Hi, next project: a palletizing robot arm for drinks bottlers, complete with its stand and a gripper that takes a whole layer. These customers run their own lines and pay for every repair, so wear parts should come from a catalogue and their fitter should be able to change a motor with the arm still standing. We plan 300 a year. The complete machine, without its control cabinet, should cost us no more than about 80,000 euros to build.

The flange must carry 450 kg at 3.15 m reach, of which 250 kg is the layer. With that load it should still swing at 75 degrees a second. Layers are 1,200 x 1,000 mm, 80 to 260 mm high, often open-topped packs, and a conveyor pushes them in. It also has to lay slip sheets between layers. Pallets stand on the floor with their centres up to 2.5 m from the arm's upright axis, and stacks go up to 2 m. Bottles topple, so the load has to stay level within a quarter of a degree. An existing conveyor runs under the stand and needs a gap 1.2 m wide and 0.8 m high. The stand gets 2.2 m square of floor, and the lot must stay under 3.6 t for the customers' floors. They have 400 V three-phase and 6 bar air; keep average power to 3 kW. The halls get hosed down, so the arm is IP67. The tool flange is ISO 9409-1-200-6-M12, as some will fit their own tools.

We have our own machining hall, paint line and assembly bay. Around us are plastics and rubber moulders, a forge, sheet and tube shops, foundries for iron, steel and light metals, an extruder, gear cutters, an electronics assembler and the usual catalogue houses. Send me a layout with the numbers behind it.

**Design reasoning**

The flange carries 450 kg and the layer takes 250, so the gripper may weigh 200. At full reach the load alone tips the stand with 450 × 9.81 × 3.15 = 13.9 kN m. I estimate 42 kN m in an emergency stop.

**Where the shoulder stands**

The conveyor under the stand rules out a single column. I take a welded portal of box tube, with 150 × 150 × 6 legs at 1,650 mm centres. That leaves 1,350 mm between the foot plates and 908 mm under the lowest rail. The 42 kN m gives 25 kN of lift over one pair of legs, against about 16 kN of dead weight, so each foot needs its anchors: four M20.

The base's face is 1,200 mm up and the shoulder 815 mm above that, at 2,015 mm, midway between the wrist's lowest and highest working heights. The shoulder sits 300 mm ahead of the upright axis. With arms of 1,280 and 1,350 mm, and the angle between them held to 155° at most, shoulder to wrist is 2,568 mm. The flange lies another 300 mm out, so the reach is 3,168 mm. For a pallet on the floor the lower arm must lean far forward, so I let it go to 85°. With the lower arm at 52° and the upper arm hanging almost straight down, the gripper's gear motor would strike a leg of the stand, so the controller must keep the gripper clear of it.

**Holding up 450 kg**

A motor at the elbow is the simple layout. Its reducer and motor weigh 104 kg, which adds 104 × 9.81 × 1.275 = 1,300 N m at the shoulder. I can't afford that, so both arm drives sit at the shoulder, one on each cheek of the turning frame. The second turns a 450 mm crank, and a parallel rod takes its motion to an equal tail on the upper arm.

To save cost and spares, axes 1 to 3 each get the same type of 7.5 kW motor: 48 N m, 120 at peak. A spur stage and a cycloidal reducer give about 184:1, so each arm drive holds 48 × 184 × 0.8 = 7,060 N m. The arm reducers are rated at 7,000.

At the elbow the load takes 450 × 9.81 × 1.35 = 5,960 N m and the wrist, at about 125 kg, another 1,650. That is already too much, so an iron counterweight hangs on the crank. I then estimate 6,850 N m at worst.

The shoulder sees more than 12 kN m at full lean. Balancing 6.8 kN m of it with iron 0.8 m behind the axis would take about 870 kg and break the mass limit. A spring does it. The balancer hangs from the elbow line and pulls on a pin 308 mm from the shoulder. At 85° its coil is 360 mm short: 62 N/mm × 360 = 22 kN on a 305 mm lever, or 6.8 kN m. The drive is left with an estimated 6,950 N m at its worst angle.

The waist reducer gives 4,900 N m, 12,000 at peak. With about 7,300 kg m² at full reach that is 1.6 rad/s². The fourth axis has a 2 kW motor and an 87:1 reducer, which give 880 N m. The loaded gripper has about 145 kg m², so 6 rad/s².

**Keeping the bottles upright**

The load hangs 300 mm ahead of the wrist pivot, and with the wrist's own weight it tips the wrist with about 1.7 kN m. A levelling motor would have to hold that all day. With its 7,000 N m reducer the elbow has 150 N m to spare, which is 11 kg at the wrist, less than such a drive weighs. So two links and a bracket on the elbow line keep the flange level with no drive. At the end of the range the upper link has a lever of only 147 mm, so it pulls 1,700 / 0.147 = 11.6 kN. Both links pull beside the bracket's web and twist it, so its rim is 90 mm deep.

**Taking a layer from below**

Squeezing a 250 kg layer hard enough to lift it needs 2,453 / (2 × 0.35) = 3.5 kN a side, which crushes packs. Suction needs closed tops. I carry the layer on a sliding floor of 3 mm aluminium with five 40 mm ribs. One rib carries about 72 kg, which without the sheet's help gives 38 MPa and 5 mm of sag. A flap shuts the front, two air-driven boards square the sides, and a stripper board holds the layer while the floor is drawn 1,100 mm from under it. Friction is 250 × 9.81 × 0.35 = 860 N. The 0.75 kW gear motor gives 1,040 N through two racks, with both pinions on one tube so that the floor runs square. Four suction cups on swinging arms lift only the slip sheets.

**How the pieces are made**

At 300 a year, patterns pay and dies don't. Base, frame, arms, crank, bracket and wrist are sand-cast ductile iron, hollow where they can be, mostly with 1.5° of draft, and with 4 mm for milling. Bending at rest puts only about 10 MPa into the lower arm's 10 mm walls; stiffness sets its section. A welded arm would need its long seams made and straightened 300 times. Only the balancer's head is cast steel, because it is welded to its tube.

Pivot pins are 42CrMo4, turned and ground. The motors' pinions are case-hardened 16MnCr5. The links are sawn tube with cast eyes. The gripper is mostly laser-cut aluminium plate and extrusions, to stay near 200 kg. The stand's top plate is milled flat after welding. Motors, reducers, tapered roller bearings, seals, cylinders and rails are bought.

**Cables, assembly and repair**

Seven lines pass up an 80 mm bore in the waist. A loop under the base leaves 1.4 m of each free, so half a turn twists it about 130° a metre. The lines for wrist and gripper then run inside both arms, with a slack bow in each. At the flange, power, signals and air cross in a bought rotary joint.

Stand, base and frame come first, then lower arm and crank between the cheeks, and their reducers from outside. The upper arm, wrist, linkage, balancer and gripper follow. A main motor comes off with four M12 screws and two plugs. Its brake goes with it, so the arm must be propped first, and at the shoulder the gearbox's oil drained. Each machine must come with two struts that pin lower arm and crank to the frame and hold 14 kN m each, twice the worst load. The balancer's spring may only be opened in a press. Its end must get break-off screws, because the plain ones let a hex key free up to 22 kN on site.

**What holds and what is tight**

- Reach 3.15 m: met, 3,168 mm.
- Floor pallets at 2.5 m: met. With the flange 850 mm above the floor the arm reaches 2.75 m, and the gripper's lowest parts then clear the floor by only 22 mm.
- Stacks to 2 m: met. At 2.5 m out, with the upper arm level, the gripper's floor clears 2.2 m.
- 450 kg: to be tested. Against the reducers' 7,000 N m the elbow has 2% in hand and the shoulder under 1%.
- 250 kg layer: missed. I estimate the gripper at 200 to 204 kg, so the flange may carry 4 kg too much. The flap's blade and its cylinder's plate must change from steel to aluminium: 7.7 kg become about 3, the blade's fastening included. The blade can't be welded to the steel arms then, so a screwed joint has to be worked out and checked through all the motions. That leaves less than 1 kg in hand, so the gripper must be weighed.
- 75°/s loaded: to be tested. The controller allows 85, but above 49 the motors give rated torque only in short moves.
- Layer size: met, for 70 to 295 mm high, with 1,010 mm between flap and stripper and about 1,230 between the boards. The layer steps down at least 43 mm off the floor, which needs a trial with full bottles. Pushing in from the conveyor isn't shown yet: it drags the floor backward with the same 860 N, so the hold of the gear motor's brake and the passage from conveyor to floor must be worked out.
- Slip sheets: to be tested.
- Level within 0.25°: missed. At the flange I expect 0.15°, which is to be tested. But 5 mm of sag in a 1,400 mm span tilts the outer packs by up to 3.2 × 5 / 1,400, or 0.65°. The floor's ribs must be bowed up by the sag measured under a full layer, and the stripper, which clears the floor by only 6 mm, raised as much. Light layers then tilt the other way and need a test of their own.
- Conveyor gap: met, 1,350 × 908 mm.
- Floor space: met, 1,950 mm square over the foot plates.
- Under 3.6 t: 3,260 kg by estimate; to be weighed.
- 400 V and 6 bar: met, as the motors and air drives are rated for them. The 3 kW average is to be measured.
- IP67: to be tested on the arm. The rotary joint is IP65 and the gripper is open. It gets hosed too, so its control box and gear motor, which have no rating yet, must be ordered with one that bears this.
- Tool flange: met, with six M12 on a 200 mm circle and a 125 mm pilot.
- Motor change with the arm standing: missed. The struts need seats on frame, lower arm and crank, and 14 kN m on a 250 mm lever is 56 kN, so the castings must be worked out for them. Then the change must be tested, also from a pose in which a dead motor leaves the arm out of the struts' reach. For the wrist motor the gripper must come off first, because the screw that holds its shaft is reached through the flange.
- Wear parts from a catalogue: met for bearings, shaft seals and buffers, missed for the balancer's spring and the motors' gears, which are made to our drawings. The covers' gaskets are plain 3 mm EPDM foam and 2 mm NBR. The fitter cuts new ones from catalogue sheet with the cover as the pattern, in one piece, because strip would have joints to leak. The waist reducer is bought, but needs the arm lifted off. Catalogue gears must replace ours. At 120 N m a pinion's tooth takes 120 / 0.0275 = 4.4 kN, so a series with hardened teeth has to be found and checked, and the shafts fitted to it. May the bottlers get the balancer from us as an exchange unit? Its spring never goes slack, so a jack that holds the rod while it leaves or meets its pin must come with it.
- Cost: not costed. Prices for all pieces and the assembly hours must be summed against the 80,000 euros before release. The like motors and gears, the sand castings and the laser-cut gripper serve it.

The side plates alone brace the gripper sideways, so I want its sway measured early.

The model below doesn't have the aluminium blade and cylinder plate of the flap, the balancer's break-off screws, the struts and their seats, the bowed floor with its raised stripper, the catalogue gears, the balancer's jack, the passage from conveyor to floor and the ratings of the gripper's control box and gear motor against hosing yet, and there can be no release without them.

design.py (build123d, millimetres) builds the pieces and their assembly, and ends with product, the parts list, where each made piece names the folder of its shop programs. Its other words: bodies: what moves as one, the first standing still; joins: how the copies of a body hold; joints: a tree, each at 0 in the pose drawn; stops: copies that meet at the end of a range; loops: pins that close a linkage; couples: gears, screws, belts and cables; followers: pushed along until they touch; springs: their two ends; cables: drawn only; order: each copy with the way it comes from, and how far; show: about six seconds of the product at work; stands: false if it is held, hung or bolted down; mounted: what a wall, door or bench holds; pushed: stays until it is moved on; yearly: how many are made in a year; spec: the ratings, loads, sizes and flows of such a product; drives: what moves each axis; tools: tool points with their payload; unit: two parts of one bought reducer or screw. Part 1 of 5:

FILE: design.py
"""Four-axis parallelogram palletizing robot, 450 kg at 3.15 m, on its table and with a layer gripper."""
import math
from bisect import bisect
from collections import defaultdict, namedtuple
from contextlib import contextmanager
from functools import cache
from itertools import accumulate

from build123d import *


# The links are drawn in the arm's plane: X forward or along the link, Y up, Z to the robot's right.
# ---- Skeleton
TABLE_HEIGHT = 1200  # floor to the base's face
SHOULDER = (300, 815)  # axes 2 and 3, from axis 1 and the base's face
LOWER_ARM, UPPER_ARM, CRANK = 1280, 1350, 450
WRIST_OUT, WRIST_DOWN = 300, 250  # wrist pivot to the tool face
LEAN, DROOP = 42, 50  # as drawn: axis 2 from upright, axis 3 below level
LEAN_RANGE, DROOP_RANGE, ELBOW_RANGE = (-42, 85), (-20, 120), (25, 155)  # the last is the angle between the two arms
FRONT_HORN = (395, 390)
REAR_HORN = (-360, 172)  # lower link's pins, from the shoulder and the elbow
BALANCER_PIN = (90, 295)  # from the shoulder
LINK_Z, LOWER_LINK_Z, BALANCER_Z = 205, 186, -325  # middle planes of the two links and of the balancer

# ---- Castings and fits
DRAFT, STOCK, WALL = 1.5, 4, 10
RIM_DEEP, EDGE_BREAK = 2.5, 0.3  # a pad's chamfer runs out in the cast skin above this depth; cut plates' edges are broken so much
PRESS, SLIP, LEAD_IN = 0.04, 0.04, 0.8  # on a shaft's diameter; chamfer
TIGHT, TIGHTER = 0.06, 0.09  # press fits of made pieces, to 75 and over: twice the bore's tolerance or more
CORD, GROOVE_WIDE, GROOVE_DEEP = 3.5, 4.6, 2.7  # every O-ring is squeezed by 23%
PITCH = {3: 0.5, 4: 0.7, 5: 0.8, 6: 1, 8: 1.25, 10: 1.5, 12: 1.75, 16: 2, 20: 2.5, 24: 3}
CLEAR = {3: 3.4, 4: 4.5, 5: 5.5, 6: 6.6, 8: 9, 10: 11, 12: 13.5, 16: 17.5, 20: 22, 24: 26}

# ---- Bought drive units
Taper = namedtuple("Taper", "bore outside width cone cup")
LINK_BEARING, PIVOT_BEARING, ELBOW_BEARING = Taper(40, 80, 19.75, 18, 16), Taper(55, 100, 22.75, 21, 18), Taper(70, 125, 26.25, 24, 21)  # 30208, 30211, 30214
Ring = namedtuple("Ring", "bore outside width")
LINK_SEAL, PIVOT_SEAL, ELBOW_SEAL = Ring(50, 80, 8), Ring(70, 100, 10), Ring(90, 125, 12)
LINK_NUT, PIVOT_NUT, ELBOW_NUT = Ring(40, 58, 9), Ring(55, 75, 11), Ring(65, 85, 12)  # DIN 981 KM8, KM11, KM13
CRANK_BEARING = Ring(70, 125, 24)  # 6214
Reducer = namedtuple("Reducer", "ratio length carrier case flange flange_from flange_to case_circle case_screws case_screw circle bolts bolt shaft case_ring carrier_ring")
WAIST_REDUCER = Reducer(27, 200, 380, 470, 540, 150, 190, 505, 24, 12, 320, 16, 16, 125, 475, 225)
ARM_REDUCER = Reducer(119, 118, 250, 320, 390, 58, 88, 360, 16, 12, 200, 12, 16, 45, 330, 225)
WRIST_REDUCER = Reducer(87, 85, 160, 200, 255, 30, 60, 228, 12, 10, 116, 8, 12, 35, 205, None)
Motor = namedtuple("Motor", "square flange circle screw spigot length stator rotor stack brake shaft shaft_end cover ring")
ARM_MOTOR = Motor(180, 16, 200, 12, 114.3, 215, 164, 120, 160, (146, 28), 28, 65, 45, 125)  # 48 N m take 13 kPa at its air gap; the brake reaches into the cover
WRIST_MOTOR = Motor(116, 12, 130, 8, 95, 160, 96, 70, 105, (82, 34), 19, 45, 58, 100)  # 12 N m; its brake reaches into the cover too
MODULE, GEAR_WIDTH, BACKLASH = 2.5, 30, 0.12
PINION_TEETH, WHEEL_TEETH, CENTRE_TEETH = 22, 34, 150
MOTOR_OFFSET, WAIST_MOTOR_OFFSET = MODULE * (PINION_TEETH + WHEEL_TEETH) / 2, MODULE * (PINION_TEETH + CENTRE_TEETH) / 2
WAIST_MOTOR_ANGLE = -112.5  # round axis 1 from the front

# ---- Base and frame
BASE_FRONT, BASE_BACK, BASE_HALF, BASE_PLATE = 370, -765, 330, 120
BOX_FRONT, BOX_HALF, BOX_TOP = -310, 265, 205
NECK_TOP, RECESS = 200, 6  # each carrier sits in a recess
WAIST_FACE = NECK_TOP - RECESS
FRAME_FOOT, DECK = WAIST_FACE + WAIST_REDUCER.flange_to, 470
CARRIER_Z, CHEEK_IN, CHEEK_OUT = 205, 225, 345
LID_D, LID_RIM, LID_HIGH, LID_CIRCLE = 452, 14, 57, 430
FOOT_BOLTS = [(sx * x, sy * y) for sx in (1, -1) for sy in (1, -1) for x, y in ((250, 270), (170, 280))]
STOP_FACE, STOP_PIVOT, STOP_THICK, STOP_SWING = 280, 163, 40, 16  # the rocking stop of axis 1, on the left of the base
STOP_PIN, STOP_SEAT, STOP_FEET, DOG_TOP, DOG_AT = 50, 52, 110, 468, STOP_FACE + STOP_THICK / 2
STOP_HIGH, STOP_HEAD, STOP_NECK = 233, 44, 70
DOG_BUFFER, DOG_SHANK, DOG_TIP = Ring(46, 56, 40), 78, (40, 22)  # the dog's thinner tip passes a screw of the motor
# Each stop of axes 2 and 3, and each between the two arms, is a pair of buffers. They meet half a degree past the range, and can give 12 to 19 before castings meet
BUFFER_D, BUFFER_HIGH, BUFFER_STUD, BUFFER_Z, FORK_BUFFER_Z, OVERRUN = 63, 50, 14, 182, 76, 0.5
LUG_IN, LEAN_LEVERS, DROOP_LEVERS = 150, (196, 262), (200, 266)  # the lugs' inner faces; the buffers' places from the shoulder
ARM_FACES, CRANK_FINGER, CRANK_HUB, CRANK_FLANKS = (-43, 22.5), 40, 138, (98.6, 265.8)  # bearings of the faces that strike; how far from the axis the crank's flanks lie, and which way they look
ZERO_PIN, WAIST_ZERO, FLANGE_ZERO = 8, (-120, 260), -15  # a gauge pin through deck and base zeroes axis 1, a fork in drum and flange axis 4, and a level on two pins each arm

# ---- Pivots
EYE_HALF, EYE_R, PIN_FACE, PIN_SHANK = 30, 55, 42, 54  # a link's eye; from its middle to the face that carries its pin
ROD_HALF, ROD_GAP, ROD_FORK = 46, 51, 98  # half widths: eye, gap, fork
ROD_SHANK, ROD_SET = 28, 7  # half the depth of the parallel rod's shank; it lies behind its eyes, to clear the lower arm's hub at the stop
TAIL_R = 70  # round the parallel rod's shaft in the upper arm
FORK_SEAT, EAR_SEAT = 72, 92  # press seats, larger than the seals' tracks that pass through them
NOSE_HALF, WRIST_GAP, WRIST_FORK = 85, 92, 165
PRONG_IN, PRONG_OUT, EAR_IN, EAR_OUT = 88, 145, 150, 205
HUB_IN, HUB_OUT = 232, 360  # the bracket's hub on the elbow shaft
SOCKET_FLOOR, SOCKET_END, LINK_TUBE = 165, 245, 57
WEIGHT_FACE = -600  # where the counterweight meets the crank
TUBE_D, TUBE_WALL, TUBE_FROM, TUBE_TO = 219, 4.5, 128, 910  # balancer, from the elbow
BALANCER_ROD, ROD_EYE_END = 45, 90


def polar(length, angle):
    return length * math.cos(math.radians(angle)), length * math.sin(math.radians(angle))


def circle_of(count, diameter, start=0.0, centre=(0, 0)):
    return [(centre[0] + x, centre[1] + y) for x, y in (polar(diameter / 2, start + 360 * k / count) for k in range(count))]


def corners_of(width, height, centre=(0, 0)):
    return [(centre[0] + sx * width / 2, centre[1] + sy * height / 2) for sx, sy in ((1, -1), (1, 1), (-1, 1), (-1, -1))]


def plus(a, b):
    return a[0] + b[0], a[1] + b[1]


ELBOW = plus(SHOULDER, polar(LOWER_ARM, 90 - LEAN))
WRIST = plus(ELBOW, polar(UPPER_ARM, -DROOP))
CRANK_PIN = plus(SHOULDER, polar(-CRANK, -DROOP))
FRAME_PIN, LUG_PIN = plus(SHOULDER, REAR_HORN), plus(SHOULDER, BALANCER_PIN)
BALANCER_LENGTH = math.dist(ELBOW, LUG_PIN)
ORIGIN = [(0, 0)]


# ================================================================ Shapes of castings
def outline(circles, z=0.0, grow=0.0):
    """A closed wire that runs anticlockwise round circles (x, y, r) and along their tangents; r < 0 is a hollow."""
    circles = [(x, y, r + grow) for x, y, r in circles]
    normals = [math.atan2(b[1] - a[1], b[0] - a[0]) - math.acos((a[2] - b[2]) / math.dist(a[:2], b[:2])) for a, b in zip(circles, circles[1:] + circles[:1])]
    point = lambda c, angle: (c[0] + c[2] * math.cos(angle), c[1] + c[2] * math.sin(angle), z)
    edges = []
    for k, c in enumerate(circles):
        come, go = normals[k - 1], normals[k]
        sweep = (go - come) % math.tau - math.tau * (c[2] < 0)
        edges.append(Edge.make_three_point_arc(point(c, come), point(c, come + sweep / 2), point(c, go)))
        edges.append(Edge.make_line(point(c, go), point(circles[(k + 1) % len(circles)], go)))
    return Wire(edges)


def box_of(x0, x1, y0, y1, r):
    """The circles of a rectangle with round corners."""
    return [(x1 - r, y0 + r, r), (x1 - r, y1 - r, r), (x0 + r, y1 - r, r), (x0 + r, y0 + r, r)]


def round_ends(solid, radius, levels):
    edges = [e for f in solid.faces().filter_by(Plane.XY) if any(abs(f.center().Z - z) < 0.01 for z in levels) for e in f.edges()]
    return solid.fillet(radius, edges) if radius else solid


def slab(circles, z0, z1, widest=0, edge=0, draft=DRAFT):
    """An outline raised from z0 to z1, with draft away from its widest level and round edges at its narrow ends."""
    widest = min(max(widest, z0), z1)
    levels = [(z, -abs(z - widest) * math.tan(math.radians(draft))) for z in sorted({z0, widest, z1})]
    if len(circles) == 1:
        x, y, r = circles[0]
        half = Face(Wire.make_polygon([(x, y, z0), *((x + r + grow, y, z) for z, grow in levels), (x, y, z1)]))
        solid = Solid.revolve(half, 360, Axis((x, y, 0), (0, 0, 1)))
    else:
        solid = Solid.make_loft([outline(circles, z, grow) for z, grow in levels], ruled=True)
    return round_ends(solid, edge, {z0, z1} - {widest})


def lofted(levels, edge=0, smooth=False):
    """A solid through outlines at several levels: {z: circles}."""
    solid = Solid.make_loft([outline(levels[z], z) for z in sorted(levels)], ruled=not smooth)
    return round_ends(solid, edge, (min(levels), max(levels)))


def both_sides(levels):
    return {side * z: circles for z, circles in levels.items() for side in (1, -1)}


def disc(d, z0, z1, at=(0, 0)):
    return Solid.make_cylinder(d / 2, z1 - z0, Plane((*at, z0)))


def spun(points):
    """A solid turned about Z from its half section (radius, z)."""
    return Solid.revolve(Face(Wire.make_polygon([(r, 0, z) for r, z in points])), 360, Axis.Z)


def stretch(solid, x0, x1):
    """What lies of a solid between two places along X."""
    return solid.split(Plane.YZ.offset(x0)).split(Plane.YZ.offset(x1), Keep.BOTTOM)


def beam_section(x, y0, y1, half_width, fullness):
    """A full oval across X that leans in from the parting plane Z = 0 by the draft."""
    y, half, lean, edges = (y0 + y1) / 2, (y1 - y0) / 2, half_width * math.tan(math.radians(2 * DRAFT)), []
    turns = [k * math.pi / 400 for k in range(401)]
    rise = [abs(math.sin(t)) ** (2 / fullness) if 0 < k < 400 else 0 for k, t in enumerate(turns)]
    for high in (half_width, -half_width):
        fine = [Vector(x, y + (half - lean * r) * math.copysign(abs(math.cos(t)) ** (2 / fullness), math.cos(t)), high * r) for t, r in zip(turns, rise)]
        run = [0, *accumulate((b - a).length for a, b in zip(fine, fine[1:]))]
        spots = [(bisect(run, s := run[-1] * k / 12) - 1, s) for k in range(1, 12)]
        points = [fine[0], *(fine[i] + (fine[i + 1] - fine[i]) * ((s - run[i]) / (run[i + 1] - run[i])) for i, s in spots), fine[-1]]
        ways = [Vector(0, -lean, way * high).normalized() * (run[-1] / 12) for way in (1, -1)]
        edges.append(Edge.make_spline(points, ways, parameters=list(range(13)), scale=False))
    return Wire(edges)


def beam(rows, wall=0, fullness=5.5, count=14):
    """A smooth body along X through rows (x, y0, y1, half width), or with wall the room inside it."""
    rows = [(x, y0 + wall, y1 - wall, half - wall) for x, y0, y1, half in rows]
    rates = [[(v - u) / (b[0] - a[0]) for u, v in zip(a, b)] for a, b in zip(rows, rows[1:])]
    slopes = [rates[0], *([2 * p * q / (p + q) if p * q > 0 else 0 for p, q in zip(a, b)] for a, b in zip(rates, rates[1:])), rates[-1]]
    sections = []
    for i in range(count + 1):
        x = rows[0][0] + (rows[-1][0] - rows[0][0]) * i / count
        k = min(bisect([r[0] for r in rows], x), len(rows) - 1) - 1
        h = rows[k + 1][0] - rows[k][0]
        t = (x - rows[k][0]) / h
        row = [(1 + 2 * t) * (1 - t) ** 2 * a + t * (1 - t) ** 2 * h * p + t * t * (3 - 2 * t) * b + t * t * (t - 1) * h * q for a, b, p, q in zip(rows[k], rows[k + 1], slopes[k], slopes[k + 1])]
        sections.append(beam_section(*row, fullness))
    return Solid.make_loft(sections)


# ================================================================ Machined features
# Each lies on a plane whose normal points out of the metal; depths are measured from that plane.
Cut = namedtuple("Cut", "kind plane points size depth start pitch", defaults=(0, None))


def right(z):
    return Plane.XY.offset(z)


def left(z):
    """The plane Z = z, seen from -Z: its second coordinate is -Y."""
    return Plane((0, 0, z), x_dir=(1, 0, 0), z_dir=(0, 0, -1))


def sides(z):
    return right(z), left(-z)


def top(y):
    return Plane((0, y, 0), x_dir=(1, 0, 0), z_dir=(0, 1, 0))


def under(y):
    return Plane((0, y, 0), x_dir=(1, 0, 0), z_dir=(0, -1, 0))


def end(x, way=1):
    return Plane((x, 0, 0), x_dir=(0, way, 0), z_dir=(way, 0, 0))


def radial(r, angle, z=0):
    """Looks outward from the Z axis."""
    return Plane((*polar(r, angle), z), x_dir=(0, 0, 1), z_dir=(*polar(1, angle), 0))


def seen(plane, points):
    """Points (X, Y) in the coordinates of a right or left plane."""
    return [(x, y * round(plane.z_dir.Z)) for x, y in points]


def striking(angle, levers, way, out=0):
    """The free ends of a pair of buffers, each with its X axis toward its foot. They meet a face that runs along `angle`, `out` from the axis; way is 1 if their feet lie anticlockwise of it."""
    return [Rot(0, 0, angle) * Pos(lever, way * out) * Rot(0, 0, 90 * way) for lever in levers]


def buffer_seat(tip, z, draft=0):
    return Plane(tip * Pos(BUFFER_HIGH, 0, z) * Rot(0, math.copysign(draft, z), 0) * end(0, -1).location)


def seat_corner(tip, along, r, z=0):
    """A circle of the outline that carries a buffer, with the draft that it has lost by z."""
    return (*tuple((tip * Pos(BUFFER_HIGH + r - z * math.tan(math.radians(DRAFT)), along)).position)[:2], r)


def faced(plane, points, size, high=STOCK + 1):
    """A flat seat: a diameter, or (length, width, corner radius)."""
    return Cut("face", plane, points, size, 0, -high)


def bored(plane, points, d, depth, start=0):
    """An H7 seat with a lead-in."""
    return Cut("bore", plane, points, d, depth, start)


def opened(plane, points, d, depth, start=0):
    """A milled round opening that nothing fits."""
    return Cut("open", plane, points, d, depth, start)


def drilled(plane, points, d, depth, start=0):
    return Cut("drill", plane, points, d, depth, start)


def sunk(plane, points, d, depth, start=0):
    """A counterbore or spot face."""
    return Cut("sink", plane, points, d, depth, start)


def reamed(plane, points, d, depth):
    return Cut("ream", plane, points, d, depth)


def tapped(plane, points, d, depth, pitch=None):
    return Cut("tap", plane, points, d, depth, 0, pitch or PITCH[d])


def grooved(plane, points, bore):
    """For an O-ring of this bore."""
    return Cut("groove", plane, points, (bore + GROOVE_WIDE + 0.2, GROOVE_WIDE), GROOVE_DEEP)


def broken(plane, points, size):
    """A chamfer round the rim of a milled pad; size: of the flat that stays, as for a face."""
    return Cut("rim", plane, points, size, RIM_DEEP)


def clamped(planes, points, depth):
    """Through holes by which a large casting is screwed to the machine's table"""
    return [Cut("clamp", plane, [(x, -y if k else y) for x, y in points], CLEAR[8], depth) for k, plane in enumerate(planes)]


def pilot_of(cut):
    """Diameter and full depth of the drill that goes before a tap or reamer."""
    return (round(cut.size - cut.pitch, 2), cut.depth + 3 * cut.pitch) if cut.kind == "tap" else (cut.size - 0.3, cut.depth + 0.5)


def cutter(cut):
    """What one feature takes away, on its own plane."""
    if cut.kind == "face" and isinstance(cut.size, tuple):
        w, h, r = cut.size
        return Solid.extrude(Face(outline(box_of(-w / 2, w / 2, -h / 2, h / 2, r))), (0, 0, -cut.start))
    if cut.kind == "rim" and isinstance(cut.size, tuple):
        w, h, r = cut.size
        flat = box_of(-w / 2, w / 2, -h / 2, h / 2, r)
        return Solid.extrude(Face(outline(flat, 1, cut.depth)), (0, 0, -cut.depth - 2)) - Solid.make_loft([outline(flat, z, -z) for z in (-cut.depth - 2, 2)], ruled=True)
    if cut.kind == "rim":
        return spun([(cut.size / 2 - 1, 1), (cut.size / 2 + cut.depth, -cut.depth), (cut.size / 2 + 2 * cut.depth + 1, 1)])
    if cut.kind == "groove":
        return spun(corners_of(cut.size[1], cut.depth, (cut.size[0] / 2, -cut.depth / 2)))
    r, z0, z1, point = cut.size / 2, -cut.start, -cut.depth, math.tan(math.radians(31))
    mouth = [(0, z0), (r + LEAD_IN, z0), (r, z0 - LEAD_IN)] if cut.kind in ("bore", "ream") else [(0, z0), (r, z0)]
    if cut.kind in ("tap", "ream"):
        d, deep = pilot_of(cut)
        return spun([*mouth, (r, z1), (d / 2, z1), (d / 2, -deep), (0, -deep - point * d / 2)])
    return spun([*mouth, (r, z1), (0, z1 - point * r * (cut.kind in ("drill", "clamp")))])


def machined(cuts):
    """Takes the features out of the part that is being built."""
    for cut in cuts:
        add([cutter(cut).moved(cut.plane.location * Pos(*p)) for p in cut.points], mode=Mode.SUBTRACT, clean=False)


def threads_of(cuts):
    return [{"male": False, "d": c.size, "pitch": c.pitch, "from": list(c.plane.from_local_coords((*p, 0))), "to": list(c.plane.from_local_coords((*p, -c.depth)))}
            for c in cuts if c.kind == "tap" for p in c.points]


def bearing_seats(at, half, bearing, back, middle=0):
    """Two cups, back to back against a shoulder; their cones end `back` from the middle."""
    depth = half - back + bearing.width
    return [*(bored(p, seen(p, [at]), bearing.outside, depth) for p in (right(middle + half), left(middle - half))),
            opened(right(middle + half), [at], bearing.outside - 12, half, depth), opened(left(middle - half), seen(left(0), [at]), bearing.outside - 12, half + 1, depth)]


def motor_seat(plane, at, motor, shaft_hole, depth, thread):
    return [bored(plane, [at], motor.spigot, 6), opened(plane, [at], shaft_hole, depth, 6), grooved(plane, [at], motor.ring),
            tapped(plane, circle_of(4, motor.circle, 45, at), motor.screw, thread)]


def carrier_seat(plane):
    """Recess and threads for a shoulder reducer's carrier."""
    return [faced(plane, ORIGIN, 310), bored(plane, ORIGIN, ARM_REDUCER.carrier, RECESS), tapped(plane.offset(-RECESS), circle_of(ARM_REDUCER.bolts, ARM_REDUCER.circle), ARM_REDUCER.bolt, 23)]


# ================================================================ Base (X forward, Y left, Z up)
BOX_MIDDLE = ((BASE_BACK + BOX_FRONT) / 2, 0)
BOX_LID = (BOX_FRONT - BASE_BACK - 16, 2 * BOX_HALF - 16)
BOX_SCREWS = [plus(BOX_MIDDLE, (98 * i, 116 * k)) for i in range(-2, 3) for k in range(-2, 3) if 2 in (abs(i), abs(k))]
PLUG_PLATE, PLUG_HEIGHT, PLUG_WINDOW = (400, 100), 58, (344, 56)
PLUG_SCREWS = [p for width in (76, 228, 380) for p in corners_of(width, 82, (0, PLUG_HEIGHT))]
DRAIN_ANGLE, DRAIN_R = 33.75, 95  # the oil of axis 1 runs down through the carrier, and out between two of its screws
WAIST_DRAIN, WRIST_DRAIN = radial(236, DRAIN_ANGLE, 175), radial(WRIST_REDUCER.flange / 2, 12, 38)
BASE_DOWELS = [(80, 290), (-80, -290)]
BOLT_SEAT, NECK_UNDER, NECK_GROOVE, SLEEVE_SEAT = 70, 110, 158, 95
BASE_WALL, BASE_DECK, BOX_WALL, SILL_IN, RIB_HALF = 30, 22, 22, 268, 16  # a sill on each side joins the bolts' pillars
NECK_RIB = 25  # bearing of the short rib on the neck
HARNESS_HOLE, HARNESS_HEIGHT = 80, 61  # where the harness leaves the box
LOOP_AT, LOOP_R, HARNESS_BEND = 200, 100, 80  # its slack loop under the front of the base, and its bend up into axis 1
RIB_FOOT, RIB_ENDS = 20, [polar(205, math.degrees(math.atan2(y, x))) for x, y in FOOT_BOLTS]
LOOP_TRAY, LOOP_TRAY_AT, LOOP_TRAY_SCREWS = (620, 330, 2), (23, 0), RIB_ENDS[::2]  # the loop lies on it
LUG_TOP, EARTH_AT = BOX_TOP - 16, (BOX_MIDDLE[0] - 130, 207)
BOX_FLOOR, BOX_DRAINS = 6, [(EARTH_AT[0], y) for y in (190, -190)]
STOP_BOSS, STOP_GRUB = STOP_PIVOT + 45, (0, STOP_FACE - 18)
BASE_CUTS = [
    faced(left(0), [((BASE_FRONT + BASE_BACK) / 2, 0)], (1200, 720, 40)),
    faced(left(PLUG_HEIGHT + PLUG_PLATE[1] / 2 + 2), [(BASE_BACK - 16, 0)], (32, PLUG_PLATE[0] + 28, 12), PLUG_HEIGHT + PLUG_PLATE[1] / 2 + 3),
    sunk(left(NECK_UNDER), circle_of(WAIST_REDUCER.bolts, WAIST_REDUCER.circle), 32, 0, -6),
    reamed(left(0), seen(left(0), BASE_DOWELS), 20, 25),
    faced(right(NECK_TOP), ORIGIN, 490, STOP_BOSS - NECK_TOP + 1),
    faced(right(BOX_TOP), [BOX_MIDDLE], (490, 560, 40)),
    bored(right(NECK_TOP), ORIGIN, WAIST_REDUCER.carrier, RECESS),
    bored(right(WAIST_FACE), ORIGIN, SLEEVE_SEAT, 25),
    opened(right(WAIST_FACE), ORIGIN, HARNESS_HOLE, 40, 25),
    drilled(right(WAIST_FACE), circle_of(WAIST_REDUCER.bolts, WAIST_REDUCER.circle), CLEAR[16], WAIST_FACE - NECK_UNDER + 1),
    opened(right(BASE_PLATE), FOOT_BOLTS, 60, BASE_PLATE - BOLT_SEAT),
    drilled(right(BOLT_SEAT), FOOT_BOLTS, CLEAR[24], BOLT_SEAT + 1),
    faced(right(BASE_PLATE), [(0, STOP_FACE + 25)], (2 * STOP_FEET + 40, 50, 12), STOP_BOSS - BASE_PLATE + 1),
    drilled(top(STOP_FACE), [(0, -STOP_PIVOT)], STOP_PIN, STOP_SEAT + 1),
    tapped(right(STOP_BOSS), [STOP_GRUB], 10, 25),
    drilled(right(WAIST_FACE), [polar(DRAIN_R, DRAIN_ANGLE)], 12, 20), drilled(WAIST_DRAIN, ORIGIN, 14, 147), tapped(WAIST_DRAIN, ORIGIN, 20, 18, 1.5),
    reamed(right(BASE_PLATE), [WAIST_ZERO], 2 * ZERO_PIN, 15),
    tapped(top(BASE_HALF), [(0, -45)], 16, 22), tapped(under(-BASE_HALF), [(0, 45)], 16, 22),  # for the fork-lift shoes
    *clamped([right(BASE_PLATE)], [(320, 120), (320, -120), (-275, 170), (-275, -170)], BASE_DECK + 3),
    *clamped([right(LUG_TOP), left(BOX_FLOOR)], BOX_DRAINS, 18),
    tapped(left(BOX_FLOOR), BOX_DRAINS, 10, WALL + 3, 1),
    tapped(right(LUG_TOP), [EARTH_AT], 6, 17),
    tapped(left(RIB_FOOT), LOOP_TRAY_SCREWS, 6, 14),
    tapped(right(BOX_TOP), BOX_SCREWS, 6, 14),
    tapped(end(BASE_BACK, -1), PLUG_SCREWS, 6, 11)]


def base_plan(inset=0):
    r = 50
    half = [(BASE_FRONT - r, 160), (275, BASE_HALF - r), (-275, BASE_HALF - r), (-330, 190)]
    return [(x, y, r - inset) for x, y in half + [(x, -y) for x, y in reversed(half)]]


@cache
def base_skin():
    with BuildPart() as skin:
        add(slab(base_plan(), -STOCK, BASE_PLATE, -STOCK, 14, 3))
        add(slab([(0, 0, 240)], BASE_PLATE - 10, NECK_TOP + STOCK, 0, 0, 5))
        fillet([e for e in skin.edges().filter_by(GeomType.CIRCLE) if 230 < e.radius < 245 and abs(e.arc_center.Z - BASE_PLATE) < 1], 8)
        add(slab(box_of(BASE_BACK - 7, BOX_FRONT, -BOX_HALF, BOX_HALF, 30), -STOCK, BOX_TOP + STOCK, -STOCK, 0, 1.2))
        add(slab(box_of(-55, 55, 215, STOP_FACE + 6, 8), 110, STOP_BOSS, 110, 4))  # boss for the stop
        add(slab([(*polar(r, NECK_RIB), 7) for r in (230, 256)], 112, 168, 112, 3))
        add([slab([(*p, 26)], BOLT_SEAT + STOCK, BASE_PLATE + 1, BASE_PLATE + 1, 0, 3) for p in FOOT_BOLTS], mode=Mode.SUBTRACT)
    return skin.part


@cache
def base_room():
    """The plugs' box is a closed room; the rest is ribbed and open underneath"""
    with BuildPart() as room:
        add(slab(base_plan(BASE_WALL), -40, BASE_PLATE - BASE_DECK, -STOCK, 8, 3))
        for x, y in FOOT_BOLTS:  # a pillar under each bolt, and a wall round its pocket
            add([slab([(x, y, r), (x, 1.3 * y, r - 4)], z, BASE_PLATE, BASE_PLATE) for r, z in ((25, -45), (39, BOLT_SEAT - 10))], mode=Mode.SUBTRACT)
        add([slab(box_of(-BASE_FRONT, BASE_FRONT, *sorted((side * SILL_IN, side * (BASE_HALF + 20))), 10), -45, BASE_PLATE, BASE_PLATE) for side in (1, -1)], mode=Mode.SUBTRACT)
        add(slab([(0, 0, 146)], 60, 160, 0, 12, 3))
        add(slab([(0, 0, 190)], 60, NECK_UNDER - 3, 0, 0, 3))  # under the ring for the carrier's screws
        add(spun([(180, 90), (222, 90), (215, NECK_GROOVE), (184, NECK_GROOVE)]))
        for inner, bolt in zip(RIB_ENDS, FOOT_BOLTS):  # ribs carry the tilting moment from the neck to each bolt
            add(slab([(*inner, RIB_HALF), (*bolt, RIB_HALF)], RIB_FOOT, NECK_GROOVE + 5, NECK_GROOVE + 5), mode=Mode.SUBTRACT)
        box = box_of(BASE_BACK + 18, BOX_FRONT - 14, BOX_WALL - BOX_HALF, BOX_HALF - BOX_WALL, 24)
        add(slab(box, -38, 12, -STOCK))
        add(slab(box_of(BASE_BACK, BOX_FRONT + 2, -BOX_HALF, BOX_HALF, 36), BOX_FLOOR, BOX_TOP, 0, 0, 0), mode=Mode.SUBTRACT)
        add(slab(box, BOX_FLOOR + WALL, BOX_TOP - 20, 0, 8, 1.2))
        add(disc(HARNESS_HOLE, -30, 10, (0, HARNESS_HEIGHT)).moved(end(BOX_FRONT).location))
        add(slab(box_of(BASE_BACK + 48, BOX_FRONT - 48, 48 - BOX_HALF, BOX_HALF - 48, 30), 150, BOX_TOP + 40))
        add(slab([(*p, 14) for p in corners_of(PLUG_WINDOW[0] - 28, PLUG_WINDOW[1] - 28, (0, PLUG_HEIGHT))], -40, 45).moved(end(BASE_BACK, -1).location))
        add([slab([(x, y, 18), (x, 1.4 * y, 18)], BOX_TOP - 30, LUG_TOP, BOX_TOP) for x, y in BOX_DRAINS], mode=Mode.SUBTRACT)  # clamping lugs; one takes the earth screw
    return room.part


def make_base():
    with BuildPart() as part:
        add(base_skin())
        add(base_room(), mode=Mode.SUBTRACT)
        machined(BASE_CUTS)
    return part.part


# ================================================================ Turning frame
WAIST_MOTOR_AT = polar(WAIST_MOTOR_OFFSET, WAIST_MOTOR_ANGLE)
CHEEK_SKIN = CHEEK_OUT - 3  # the cheeks' cast faces, below their machined pads
LID_SCREWS, LID_DOWELS = circle_of(12, LID_CIRCLE, 15), [polar(LID_CIRCLE / 2, a) for a in (90, 270)]
LEAN_STOPS = [(90 - LEAN_RANGE[1] - OVERRUN + ARM_FACES[0], -1), (90 - LEAN_RANGE[0] + OVERRUN + ARM_FACES[1], 1)]  # bearing of each lug's face, and the side on which the lug lies
DROOP_BUFFERS = [Pos(*SHOULDER) * tip for tip in (*striking(CRANK_FINGER - DROOP_RANGE[1] - OVERRUN, LEAN_LEVERS, -1),
                                                  *striking(CRANK_FLANKS[1] - 90 - DROOP_RANGE[0] + OVERRUN, DROOP_LEVERS, 1, CRANK_HUB))]
BUFFER_SEATS = [buffer_seat(tip, -BUFFER_Z) for tip in DROOP_BUFFERS]
CASE_SCREWS = circle_of(ARM_REDUCER.case_screws, ARM_REDUCER.case_circle)
CLAMP_SCREWS, FILLER, DECK_SKIN = circle_of(4, 148, 45), (-160, 0), 482  # on the deck: the harness clamp, and the plug where oil is filled until it covers the centre gear
DECK_FLOOR = 466  # the deck's front is 60 thick: it ties the cheeks together, and feeds the lower one in the mould
DOG_GRUB, DECK_SIDE_HOLES = (0, 432), [(-105, 434), (40, 434)]
BOARD_BAY, BOARD_FLOOR = (262, 508), 305  # pocket in the right cheek
BAY_COVER = (206, 124)
BAY_SCREWS = corners_of(188, 106, BOARD_BAY)
BOARD_AT, BATTERY_AT, BAY_HOLE = plus(BOARD_BAY, (-30, 0)), plus(BOARD_BAY, (53, 20)), plus(BOARD_BAY, (55, -14))
BOARD, BOARD_CORNER, BOARD_HOLES, BATTERY_HOLES = (100, 70, 1.6), 3, corners_of(90, 60), [(-22, 0), (22, 0)]
BOARD_PLUGS = [(34, y) for y in range(-24, 25, 12)]  # the bus and the four resolvers
PORT = (335, 468)  # sight hole in the left cheek
PORT_SCREWS = [(PORT[0] + x, PORT[1]) for x in (-42, 42)]
LIFTING_HOLE = Plane(Pos(*SHOULDER) * radial(266, 18, -277).location * Rot(0, -17, 0))  # plugged, on the front of the left cheek
ANCHOR_PAD, ANCHOR_MIDDLE = 50, (-835, 286)  # behind the right cheek
ANCHOR_SCREWS = corners_of(76, 72, ANCHOR_MIDDLE)
FRAME_CUTS = [
    *(cut for plane in sides(CHEEK_OUT) for hub in [seen(plane, [SHOULDER])] for seat in [CHEEK_OUT - CARRIER_Z - ARM_REDUCER.flange_from] for cut in (
        faced(plane, hub, LID_D + 30), broken(plane, hub, LID_D + 1),
        opened(plane, hub, ARM_REDUCER.flange + 4, seat),
        bored(plane.offset(-seat), hub, ARM_REDUCER.case, CHEEK_OUT - seat - CHEEK_IN + 1),
        tapped(plane.offset(-seat), [plus(hub[0], p) for p in CASE_SCREWS], 12, 24),
        tapped(plane, [plus(hub[0], p) for p in LID_SCREWS], 8, 20),
        reamed(plane, [plus(hub[0], p) for p in LID_DOWELS], 8, 12))),
    faced(right(CHEEK_OUT), [BOARD_BAY], (230, 148, 20)), broken(right(CHEEK_OUT), [BOARD_BAY], (*BAY_COVER, 8)),
    faced(right(BOARD_FLOOR), [BOARD_BAY], (164, 78, 10)),
    tapped(right(BOARD_FLOOR), [plus(BOARD_AT, p) for p in BOARD_HOLES] + [plus(BATTERY_AT, p) for p in BATTERY_HOLES], 3, 8),
    drilled(right(BOARD_FLOOR), [BAY_HOLE], 30, 85),
    *clamped(sides(CHEEK_SKIN), [(388, 530), (128, 622)], 122),
    *clamped([left(BALANCER_Z + PIN_FACE - STOCK)], [(328, -1066)], 64),
    *clamped([top(DECK_SKIN)], [(-60, 310), (-110, -312), *((x, z) for x in (320, 440) for z in range(-135, 136, 90))], 80),  # these also drain the deck's pocket
    drilled(under(410), [(0, DOG_AT)], DOG_TIP[0], 68), drilled(under(410), [(0, DOG_AT)], STOP_PIN, DOG_TOP - DOG_TIP[1] - 410),
    reamed(top(DECK_SKIN - 5), [WAIST_ZERO], 2 * ZERO_PIN, 70),
    tapped(right(CHEEK_SKIN - 2), [DOG_GRUB], 10, 25),
    tapped(left(2 - CHEEK_SKIN), seen(left(0), DECK_SIDE_HOLES), 12, 16),
    *(tapped(seat, ORIGIN, 12, BUFFER_STUD + 3) for seat in BUFFER_SEATS),
    tapped(top(DECK_SKIN), [FILLER], 20, 18, 1.5), drilled(top(DECK_SKIN), [FILLER], 16, 42),
    tapped(right(CHEEK_OUT), BAY_SCREWS, 6, 14), tapped(LIFTING_HOLE, ORIGIN, 20, 18, 1.5),
    tapped(left(-CHEEK_SKIN), seen(left(0), PORT_SCREWS), 6, 14),
    faced(left(BALANCER_Z + PIN_FACE), seen(left(0), [LUG_PIN]), 84),
    bored(left(BALANCER_Z + PIN_FACE), seen(left(0), [LUG_PIN]), LINK_BEARING.bore, 60),
    faced(left(-CHEEK_IN), seen(left(0), [plus(LUG_PIN, (0, 56))]), (100, 32, 12), 64),  # it stands on this flat while its foot is milled
    faced(right(CHEEK_IN), [(ANCHOR_PAD - 16, -ANCHOR_MIDDLE[0])], (32, 170, 12), CHEEK_SKIN - CHEEK_IN),
    tapped(end(ANCHOR_PAD, -1), ANCHOR_SCREWS, 16, 30),
    faced(under(FRAME_FOOT), ORIGIN, 560), broken(under(FRAME_FOOT), ORIGIN, WAIST_REDUCER.flange - 2),
    bored(under(FRAME_FOOT), ORIGIN, WAIST_REDUCER.case, 12),
    tapped(under(FRAME_FOOT), circle_of(WAIST_REDUCER.case_screws, WAIST_REDUCER.case_circle), 12, 24),
    faced(top(DECK), [WAIST_MOTOR_AT], (190, 190, 16), 14),
    *motor_seat(top(DECK), WAIST_MOTOR_AT, ARM_MOTOR, 68, ARM_MOTOR.shaft_end + 5, 17),
    faced(top(DECK), ORIGIN, 168, 14),
    tapped(top(DECK), CLAMP_SCREWS, 6, 12),
    bored(top(DECK), ORIGIN, ELBOW_SEAL.outside, ELBOW_SEAL.width),
    opened(top(DECK), ORIGIN, 100, 30, ELBOW_SEAL.width)]


def cheek(side):
    x, y = SHOULDER
    return lofted({side * CHEEK_IN: [(455, 452, 34), (x + 45, y, 238), (x, y, 248), (135, 452, 34)],
                   side * 290: [(425, 452, 33), (x + 28, y, 234), (x, y, 240), (142, 452, 33)],
                   side * CHEEK_SKIN: [(376, 452, 32), (x + 8, y, 230), (x, y, 232), (152, 452, 32)]}, smooth=True)


def stop_lugs():
    """On the right cheek, for the lower arm's buffers; the rear one stays under the link anchor and beside the motor's seat"""
    inner, outer, lugs = LEAN_LEVERS[0] - 31, LEAN_LEVERS[1] + 27, []
    for angle, way in LEAN_STOPS:
        head = slab([(x, way * y, 3) for x, y in ((inner, 3), (outer, 3), (outer - 30, 51), (inner, 51))][::way], LUG_IN, CHEEK_IN - 3, draft=0)
        root = slab(box_of(inner, 236 if way > 0 else outer - 30, *sorted((2 * way, 52 * way)), 3), CHEEK_IN - 5, CHEEK_IN + 5, draft=0)
        lugs += [solid.moved(Pos(*SHOULDER) * Rot(0, 0, angle)) for solid in (head, root)]
    return lugs


def stop_pedestal():
    """On the deck against the left cheek, for the crank's buffers"""
    a, b, c, d = DROOP_BUFFERS
    return slab([(296, 468, 3), seat_corner(b, 32, 3), seat_corner(a, -32, 3), seat_corner(c, 36, -3), seat_corner(d, -32, 3), (100, 468, 3)], -CHEEK_IN - 5, -LUG_IN, -CHEEK_IN - 5, 0, 0)


@cache
def frame_skin():
    deck = {0: box_of(-274, 500, 404, DECK_SKIN, 22), 225: box_of(-240, 494, 409, 477, 21), 300: box_of(-205, 452, 411, 475, 20), CHEEK_SKIN - 2: box_of(-125, 412, 413, 473, 19)}
    for z, slope in ((0, 36), (225, 20)):  # its back slopes, so that the counterweight passes
        x, y, r = deck[z][2]
        deck[z][2] = x + slope, y, r
    with BuildPart() as skin:
        add(lofted(both_sides(deck)))
        add(disc(WAIST_REDUCER.flange, FRAME_FOOT - STOCK, 440).moved(top(0).location))
        add([cheek(1), cheek(-1)])
        add([slab([(*SHOULDER, LID_D / 2 + 2)], *sorted((side * 330, side * (CHEEK_OUT + STOCK)))) for side in (1, -1)])
        add(slab(box_of(-104.5, 104.5, -63.5, 63.5, 10), 330, CHEEK_OUT + STOCK).moved(Pos(*BOARD_BAY)))
        add(slab([(*LUG_PIN, 48), (300, 1020, 36), (455, 985, 36)], BALANCER_Z + PIN_FACE - STOCK, -CHEEK_IN - 1, 0, 4))  # lug for the balancer
        add(slab(box_of(ANCHOR_PAD - 7, 110, 772, 898, 8), CHEEK_IN + 1, CHEEK_SKIN - 1))
        add([*stop_lugs(), stop_pedestal()])
    return skin.part


@cache
def frame_rooms():
    """The gear room of axis 1 with its two cored ways, the bay of the measurement board, and pockets that lighten deck and cheeks"""
    x, y = BOARD_BAY
    return [slab([(0, 0, 229)], 340, DECK - 28, 0, 10).moved(top(0).location),
            slab(box_of(x - 86, x + 86, y - 44, y + 44, 10), BOARD_FLOOR + 3, 380, CHEEK_OUT + STOCK + 1, 2),
            slab([(434, -160, 40), (434, 160, 40), (200, 180, 20), (0, 0, -244), (200, -180, 20)], DECK_FLOOR, 500, 500, 6, 3).moved(top(0).location),
            slab([(385, 470, 30), (460, 630, 20), (*SHOULDER, -222), (120, 646, 20), (170, 490, 24)], -306, -215, 0, 8, 3),
            slab([(412, 494, 22), (478, 644, 20), (*SHOULDER, -222), (120, 646, 20), (160, 490, 20)], 215, 288, 0, 8, 3),
            *(slab([(*plus(SHOULDER, polar(r, a)), 18) for r, a in ((165, -50), (212, -26), (218, 0), (212, 26), (165, 50))], *sorted((272 * side, 306 * side)), 289 * side, 8, 0) for side in (1, -1)),
            *(disc(d, foot, head, at).moved(top(0).location) for d, foot, head, at in ((60, DECK - 72, DECK - 5, WAIST_MOTOR_AT), (92, DECK - 40, DECK - 11, (0, 0)))),
            slab([(PORT[0] + 12, PORT[1], 20), (PORT[0] - 12, PORT[1], 20)], -380, -296)]


def make_frame():
    with BuildPart() as part:
        add(frame_skin())
        for room in frame_rooms():
            add(room, mode=Mode.SUBTRACT)
        machined(FRAME_CUTS)
    return part.part


ANCHOR_FOOT = 24
ANCHOR_CUTS = [
    faced(end(ANCHOR_PAD), [(-ANCHOR_MIDDLE[0] + 20, ANCHOR_MIDDLE[1])], (230, 160, 30), 10),
    drilled(end(ANCHOR_PAD), [(-y, z) for y, z in ANCHOR_SCREWS], CLEAR[16], ANCHOR_FOOT + 1),
    sunk(end(ANCHOR_PAD - ANCHOR_FOOT, -1), ANCHOR_SCREWS, 28, 0, -70),
    faced(left(LOWER_LINK_Z + PIN_FACE), seen(left(0), [(-25, 905)]), (230, 330, 30)),
    bored(left(LOWER_LINK_Z + PIN_FACE), seen(left(0), [FRAME_PIN]), LINK_BEARING.bore, 70)]


@cache
def anchor_skin():
    z0 = LOWER_LINK_Z + PIN_FACE - STOCK
    with BuildPart() as skin:
        add(slab(box_of(ANCHOR_PAD - ANCHOR_FOOT - 6, ANCHOR_PAD + 5.5, 772, 898, 8), z0, CHEEK_SKIN - 1, 0, 3))
        add(slab([(*FRAME_PIN, 38), (36, 830, 14), (36, 895, 19)], z0, z0 + 68, 0, 8))
    return skin.part


def make_link_anchor():
    with BuildPart() as part:
        add(anchor_skin())
        machined(ANCHOR_CUTS)
    return part.part


# ================================================================ Gearbox lid (Z outward from its seat)
OIL_PLUGS = [(0, 155), (0, -155)]
LID_RING = 400  # its O-ring
LID_CUTS = [
    faced(left(0), ORIGIN, LID_D + 10), broken(left(0), ORIGIN, LID_D - 2),
    grooved(left(0), ORIGIN, LID_RING),
    faced(right(LID_HIGH), ORIGIN, 400), broken(right(LID_HIGH), OIL_PLUGS, 39),
    broken(right(LID_HIGH), [(MOTOR_OFFSET, 0)], (ARM_MOTOR.square + 1, ARM_MOTOR.square + 1, 14)),
    *motor_seat(right(LID_HIGH), (MOTOR_OFFSET, 0), ARM_MOTOR, 68, 30, 17),
    tapped(right(LID_HIGH), OIL_PLUGS, 24, 32, 1.5),
    sunk(right(LID_RIM), LID_SCREWS, 16, 0, -4),
    *clamped([right(LID_RIM + 2)], LID_SCREWS, LID_RIM + 8),
    *clamped([right(LID_HIGH + STOCK)], OIL_PLUGS, 35),
    reamed(left(0), LID_DOWELS, 8, 18)]


@cache
def lid_skin():
    half = ARM_MOTOR.square / 2 + 4
    with BuildPart() as skin:
        add(slab([(0, 0, LID_D / 2)], -STOCK, LID_RIM + 2, -STOCK, 2))
        add(slab([(0, 0, 200)], 10, 39, 0, 12, 12))
        add(slab(box_of(MOTOR_OFFSET - half, MOTOR_OFFSET + half, -half, half, 18), 25, LID_HIGH + STOCK, 0, 0, 4))
        add([slab([(*p, 24)], 25, LID_HIGH + STOCK, 0, 0, 6) for p in OIL_PLUGS])
    return skin.part


def lid_room():
    """With a hollow for the screw of the input wheel."""
    return slab([(0, 0, 190)], -30, 29, -STOCK, 8, 10).fuse(slab([(0, 0, 16)], 25, 35, 0, 3, 10))


def make_gearbox_lid():
    with BuildPart() as part:
        add(lid_skin())
        add(lid_room(), mode=Mode.SUBTRACT)
        machined(LID_CUTS)
    return part.part


# ================================================================ Lower arm (Y toward its back)
LOWER_ROWS = [(-40, -160, 110, 138), (110, -198, 80, 141), (360, -208, 36, 141), (630, -186, 34, 139), (880, -146, 52, 138), (1100, -120, 66, 140), (LOWER_ARM, -84, 80, 141)]
SPINE_ROWS = [(x, y - 6, y + 24, 36) for x, y, _, _ in LOWER_ROWS[1:-1]]  # a low rib runs up its front
TIE_BAR, LOWER_TIES, UPPER_TIES, WRIST_TIES = 10, [(330, -84), (1040, -30)], [(1120, 55)], [(100, -12)]  # bars that the harness is tied to


def tie_holes(points, half, depth):
    return [drilled(plane, seen(plane, points), TIE_BAR + 0.2, depth) for plane in sides(half)]


LEAN_BUFFERS = striking(ARM_FACES[0], LEAN_LEVERS, 1) + striking(ARM_FACES[1], LEAN_LEVERS, -1)
FOLD_BUFFER = striking(CRANK_FLANKS[0] + ELBOW_RANGE[0] - OVERRUN - 90, [CRANK - 50], -1, CRANK_HUB - 3)[0]  # for the crank's fork
STRETCH_BUFFER = Pos(*plus((LOWER_ARM + 9, 2 - TAIL_R), polar(CRANK, ELBOW_RANGE[1] + OVERRUN))) * Rot(0, 0, -90)  # for the upper arm's tail
ARM_BUFFER_SEATS = [*(buffer_seat(tip, BUFFER_Z, DRAFT) for tip in LEAN_BUFFERS), *(buffer_seat(tip, side * FORK_BUFFER_Z, DRAFT) for tip in (FOLD_BUFFER, STRETCH_BUFFER) for side in (1, -1))]
LOWER_ARM_CUTS = [
    *(tapped(seat, ORIGIN, 12, BUFFER_STUD + 3) for seat in ARM_BUFFER_SEATS), reamed(right(140), [(650, -70), (750, -70)], ZERO_PIN, 14),
    *clamped(sides(142), [*LOWER_TIES, (540, -80), (800, -50)], 22), *tie_holes(LOWER_TIES, 142, 22),
    *carrier_seat(right(CARRIER_Z + RECESS)),
    faced(left(-PRONG_OUT), ORIGIN, 310),
    bored(left(-PRONG_OUT), ORIGIN, CRANK_BEARING.outside, CRANK_BEARING.width + 3),  # the outer ring floats in it
    opened(left(-PRONG_OUT), ORIGIN, 110, 40, CRANK_BEARING.width + 3),
    *(cut for plane in sides(PRONG_OUT) for seat in [ELBOW_SEAL.width + 1 + ELBOW_BEARING.width] for cut in (
        faced(plane, [(LOWER_ARM, 0)], 190),
        bored(plane, [(LOWER_ARM, 0)], ELBOW_BEARING.outside, seat),
        opened(plane, [(LOWER_ARM, 0)], 112, seat + 3, seat),
        bored(plane, [(LOWER_ARM, 0)], PIVOT_SEAL.outside, PRONG_OUT - PRONG_IN + 1, seat + 3)))]


@cache
def lower_arm_skin():
    with BuildPart() as skin:
        add(beam(LOWER_ROWS))
        add(beam(SPINE_ROWS))
        add(slab([(0, 0, 148)], -PRONG_OUT - STOCK, CARRIER_Z + RECESS + STOCK))
        add(slab([(10, -42, 142)], -132, 132, 0, 36))  # the foot's round chin
        a, b, c, d = LEAN_BUFFERS  # a pocketed lug and two pads carry the buffers
        add(slab([seat_corner(tip, along, 8, BUFFER_Z) for tip, along in ((a, 90), (b, -32), (d, 32), (c, -90))], 0, BUFFER_Z + 33))
        add(slab([(188, -36, 14), (240, -88, 14), (256, -8, 14)], 144, BUFFER_Z + 40, BUFFER_Z + 40, 6, 3), mode=Mode.SUBTRACT)
        for tip, feet in ((FOLD_BUFFER, (392, 490)), (STRETCH_BUFFER, (830, 912))):
            add(slab([*((x, 15, 6) for x in feet), *(seat_corner(tip, along, 6, FORK_BUFFER_Z) for along in (32, -32))], -FORK_BUFFER_Z - 33, FORK_BUFFER_Z + 33))
        add(slab([(LOWER_ARM, 0, 92)], -PRONG_OUT - STOCK, PRONG_OUT + STOCK))
    return skin.part


@cache
def lower_arm_room():
    with BuildPart() as room:
        add(stretch(beam(LOWER_ROWS, WALL), -20, 1105))  # a thick bridge joins the prongs
        add(stretch(beam([(x, y0, y1 + 26, half) for x, y0, y1, half in SPINE_ROWS], WALL), 125, 1085))  # the wall follows the rib
        add(slab([(0, 0, 120)], -120, 166, 0, 10))  # the hub's wall is thick enough to feed its lower face in the mould
        add(slab([(0, 0, 86)], -150, -108, -150, 8, 8), mode=Mode.SUBTRACT)  # boss of the crank bearing
        add(slab(box_of(1150, 1420, -170, 140, 30), -PRONG_IN, PRONG_IN, 0, 20))  # between the prongs
        add(slab(box_of(1060, 1200, -76, 20, 24), -60, 60, 0, 18))  # the harness leaves here
        add(slab(box_of(-95, 45, -260, -60, 35), -85, 85, 0, 28))  # and enters here
    return room.part


def make_lower_arm():
    with BuildPart() as part:
        add(lower_arm_skin())
        add(lower_arm_room(), mode=Mode.SUBTRACT)
        machined(LOWER_ARM_CUTS)
    return part.part


# ================================================================ Crank, counterweight and parallel rod
WEIGHT_SCREWS = corners_of(56, 90, (38, 0))
JOURNAL_SEAT, JOURNAL_DEEP = 80, 38  # of the crank bearing's journal


def fork_bores(x, half, gap, high=2 * STOCK):
    return [cut for plane, d in zip(sides(half), (FORK_SEAT, PIVOT_SEAL.bore)) for cut in (faced(plane, [(x, 0)], 140, high), bored(plane, [(x, 0)], d, half - gap + 1))]


CAP_SCREWS = circle_of(3, 104, 180)

CRANK_CUTS = [
    *carrier_seat(left(-CARRIER_Z - RECESS)),
    faced(right(-EAR_IN - 6), ORIGIN, 110),
    bored(right(-EAR_IN - 6), ORIGIN, JOURNAL_SEAT, JOURNAL_DEEP + 2),
    *fork_bores(-CRANK, ROD_FORK, ROD_GAP, 11),
    tapped(left(-ROD_FORK), [plus((-CRANK, 0), p) for p in CAP_SCREWS], 6, 14),
    *(faced(p, seen(p, [(WEIGHT_FACE - 16, -38)]), (32, 170, 12), ROD_FORK + STOCK + 2) for p in sides(-1)),
    *clamped([left(-205)], [(-170, 70), (-170, -75), (-262, 55), (-262, -75)], 56),
    *clamped(sides(ROD_FORK + STOCK), [(-560, -38)], ROD_FORK + STOCK + 1),
    tapped(end(WEIGHT_FACE, -1), WEIGHT_SCREWS, 16, 34)]


@cache
def crank_skin():
    half = ROD_FORK + STOCK
    with BuildPart() as skin:
        add(slab([(0, 0, CRANK_HUB), (-CRANK, 0, 71), (WEIGHT_FACE + 4, 2, 16), (WEIGHT_FACE + 4, -78, 16)], -205, half, -178))
        with BuildSketch(Plane.XZ):  # in plan the arm steps in from its hub to the rod's plane
            Polygon((160, -204), (160, -152), (-285, -152), (-352, -64), (-357, half), (WEIGHT_FACE - 1.5, half), (WEIGHT_FACE - 5.5, -half), (-378, -half), (-300, -204), align=None)
        extrude(amount=200, both=True, mode=Mode.INTERSECT)
        add(slab([(0, 0, 146)], -CARRIER_Z - RECESS - STOCK, -152, -178))
        reach = LEAN_LEVERS[1] + 24
        add(slab([(100, 10, 10), (reach, 10, 10), (reach, 28, 10), (100, 70, 10)], -203, -153, -178).moved(Rot(0, 0, CRANK_FINGER)))  # for the stop
    return skin.part


def crank_gap():
    return slab([(-510, -130, 30), (-385, -130, 30), (-330, 130, 30), (-640, 130, 30), (-640, 70, 30), (-560, -15, -20)], -ROD_GAP, ROD_GAP, 0, 4)


def make_crank():
    with BuildPart() as part:
        add(crank_skin())
        add(crank_gap(), mode=Mode.SUBTRACT)
        machined(CRANK_CUTS)
    return part.part


WEIGHT_NOTCH, WEIGHT_GRIP = 85, 72
WEIGHT_CUTS = [
    faced(end(WEIGHT_FACE), [(-30, 90), (-30, -90)], (200, 156, 12), 7),
    drilled(end(WEIGHT_FACE), [(-y, z) for y, z in WEIGHT_SCREWS], CLEAR[16], WEIGHT_GRIP + 1),
    tapped(Plane((-750, 201, -124), z_dir=(0.76, 0.49, -0.43)), ORIGIN, 16, 26)]  # for a lifting eye


WEIGHT_ROOT = [(-624.5, -56, 30), (-624.5, 5, 30), (-780, 215, 34), (-835, 218, 34), (-925, 145, 36), (-850, -165, 36), (-748, -182, 30)]
WEIGHT_MIDDLE = [(-682, -100, 28), (-700, -25, 28), (-790, 110, 30), (-835, 125, 30), (-885, 75, 30), (-825, -168, 30), (-750, -180, 27)]
WEIGHT_TIP = [(-745, -150, 22), (-765, -45, 22), (-815, 15, 22), (-845, 38, 22), (-852, 10, 22), (-790, -172, 22), (-753, -180, 22)]


@cache
def counterweight_skin():
    less = lambda circles, by: [(x, y, r - by) for x, y, r in circles]
    return lofted({135: less(WEIGHT_ROOT, 16), 125: less(WEIGHT_ROOT, 7), -WEIGHT_NOTCH: less(WEIGHT_ROOT, 0), -230: less(WEIGHT_MIDDLE, 0), -354: less(WEIGHT_TIP, 0), -360: less(WEIGHT_TIP, 8)})


@cache
def counterweight_notch():
    """The rod swings into the notch, and the screws' heads lie at its back."""
    back = WEIGHT_FACE - WEIGHT_GRIP
    with BuildPart() as notch:
        extrude(Face(outline([(-560, 44, 20), (-560, 290, 20), (-1000, 290, 20), (-1000, -240, 20), (back - 20, -240, 20), (back + 12, 12, -12)], 2 - WEIGHT_NOTCH)), 2 * WEIGHT_NOTCH - 2, dir=(0, 0, 1))
        add(slab(box_of(WEIGHT_FACE - 8, -545, -130, 50, 6), -16, 16))  # relief between the two seats
        add(slab([(-600, -92, 10), (-628, -92, 10), (-684, -112, 10), (-790, -222, 10), (-700, -255, 10), (-600, -170, 10)], -150, 150, -WEIGHT_NOTCH, 6))  # and for the deck
        add(lofted({-70: [(-680, -20, 32), (-806, 178, 32), (-886, 132, 32), (-820, -130, 32), (-778, -118, 30)],
                    -230: [(-722, -62, 22), (-815, 88, 22), (-852, 62, 22), (-800, -135, 22), (-772, -132, 22)],
                    -318: [(-762, -88, 10), (-815, 12, 10), (-826, 2, 10), (-787, -135, 10), (-766, -138, 10)]}))  # the wing is cored to walls of 20 to 50
    return notch.part


def make_counterweight():
    with BuildPart() as part:
        add(counterweight_skin())
        add(counterweight_notch(), mode=Mode.SUBTRACT)
        machined(WEIGHT_CUTS)
    return part.part


ROD_CUTS = clamped([right(7)], [(x, ROD_SET) for x in (150, 400, LOWER_ARM - 400, LOWER_ARM - 150)], 16) + [
    cut for x in (0, LOWER_ARM) for cut in (*(faced(p, [(x, 0)], 145) for p in sides(ROD_HALF)), *bearing_seats((x, 0), ROD_HALF, PIVOT_BEARING, ROD_HALF - PIVOT_SEAL.width - 1))]


@cache
def parallel_rod_skin():
    with BuildPart() as skin:
        add(slab([(LOWER_ARM, ROD_SET, ROD_SHANK), (0, ROD_SET, ROD_SHANK)], -40, 40, 0, 5))
        for side in (1, -1):  # an H section
            add(slab([(LOWER_ARM - 120, ROD_SET, ROD_SHANK - 12), (120, ROD_SET, ROD_SHANK - 12)], *sorted((7 * side, 45 * side)), 45 * side, 6, 6), mode=Mode.SUBTRACT)
        add([slab([(x, 0, 68)], -ROD_HALF - STOCK, ROD_HALF + STOCK) for x in (0, LOWER_ARM)])
    return skin.part


def make_parallel_rod():
    with BuildPart() as part:
        add(parallel_rod_skin())
        machined(ROD_CUTS)
    return part.part


# ================================================================ Upper arm
UPPER_ROWS = [(-CRANK, -56, 60, 92), (-370, -52, 140, 94), (-290, -42, 228, 96), (-200, -25, 298, 98), (-80, 0, 335, 98), (60, 22, 330, 98), (200, 45, 316, 97),
              (380, 56, 294, 94), (560, 38, 262, 91), (760, 12, 223, 87), (970, -12, 179, 84), (1130, -32, 144, 82), (UPPER_ARM, -62, 66, 80)]
UPPER_SLOTS = [[(140, 184, 30), (-30, 212, 30)], [(572, 141, 30), (402, 172, 30)]]
GAUGE_PAD, GAUGE_FACE = (685, 128), 92  # on the right side, with one of the level's two holes
UPPER_ARM_CUTS = [
    faced(right(GAUGE_FACE), [GAUGE_PAD], 80), reamed(right(GAUGE_FACE), [GAUGE_PAD, plus(GAUGE_PAD, (150, 0))], ZERO_PIN, 18),
    *clamped(sides(99), [(-160, 205), (275, 190), (780, 115), *UPPER_TIES], 36), *tie_holes(UPPER_TIES, 84, 20),
    *(cut for plane, d in zip(sides(EAR_OUT), (ELBOW_SEAL.bore, EAR_SEAT)) for cut in (faced(plane, ORIGIN, 180), bored(plane, ORIGIN, d, EAR_OUT - EAR_IN + 1))),
    *fork_bores(-CRANK, ROD_FORK, ROD_GAP),
    tapped(left(-ROD_FORK), [plus((-CRANK, 0), p) for p in CAP_SCREWS], 6, 14),
    *(faced(plane, [(UPPER_ARM, 0)], 150) for plane in sides(NOSE_HALF)),
    *(broken(plane, [(x, 0)], d) for x, half, d in ((0, EAR_OUT, 155), (-CRANK, ROD_FORK, 133), (UPPER_ARM, NOSE_HALF, 137)) for plane in sides(half)), broken(right(GAUGE_FACE), [GAUGE_PAD], 45),
    *bearing_seats((UPPER_ARM, 0), NOSE_HALF, PIVOT_BEARING, NOSE_HALF - PIVOT_SEAL.width - 1)]


@cache
def upper_arm_skin():
    with BuildPart() as skin:
        add(beam(UPPER_ROWS, count=18))
        add(lofted(both_sides({0: [(0, 0, 99), (370, 105, 26), (0, 60, 104), (-325, 125, 30)], 80: [(0, 0, 97), (350, 105, 24), (0, 58, 102), (-322, 125, 27)],
                               112: [(0, 0, 96), (260, 98, 23), (0, 48, 101), (-315, 124, 24)], 146: [(0, 0, 94.5), (180, 72, 22), (0, 20, 98), (-120, 48, 22)],
                               200: [(0, 0, 88), (88, 28, 21), (0, 1, 86), (-80, 30, 21)]})))  # shoulders that flare into the two ears; the lower link passes behind them
        add(slab([(0, 0, 84)], -EAR_OUT - STOCK, EAR_OUT + STOCK))
        add(slab([(-CRANK, 0, TAIL_R)], -ROD_FORK - STOCK, ROD_FORK + STOCK))
        add(slab([(*GAUGE_PAD, 24)], 80, GAUGE_FACE + STOCK))
        add(slab([(UPPER_ARM, 0, 72)], -NOSE_HALF - STOCK, NOSE_HALF + STOCK))
    return skin.part
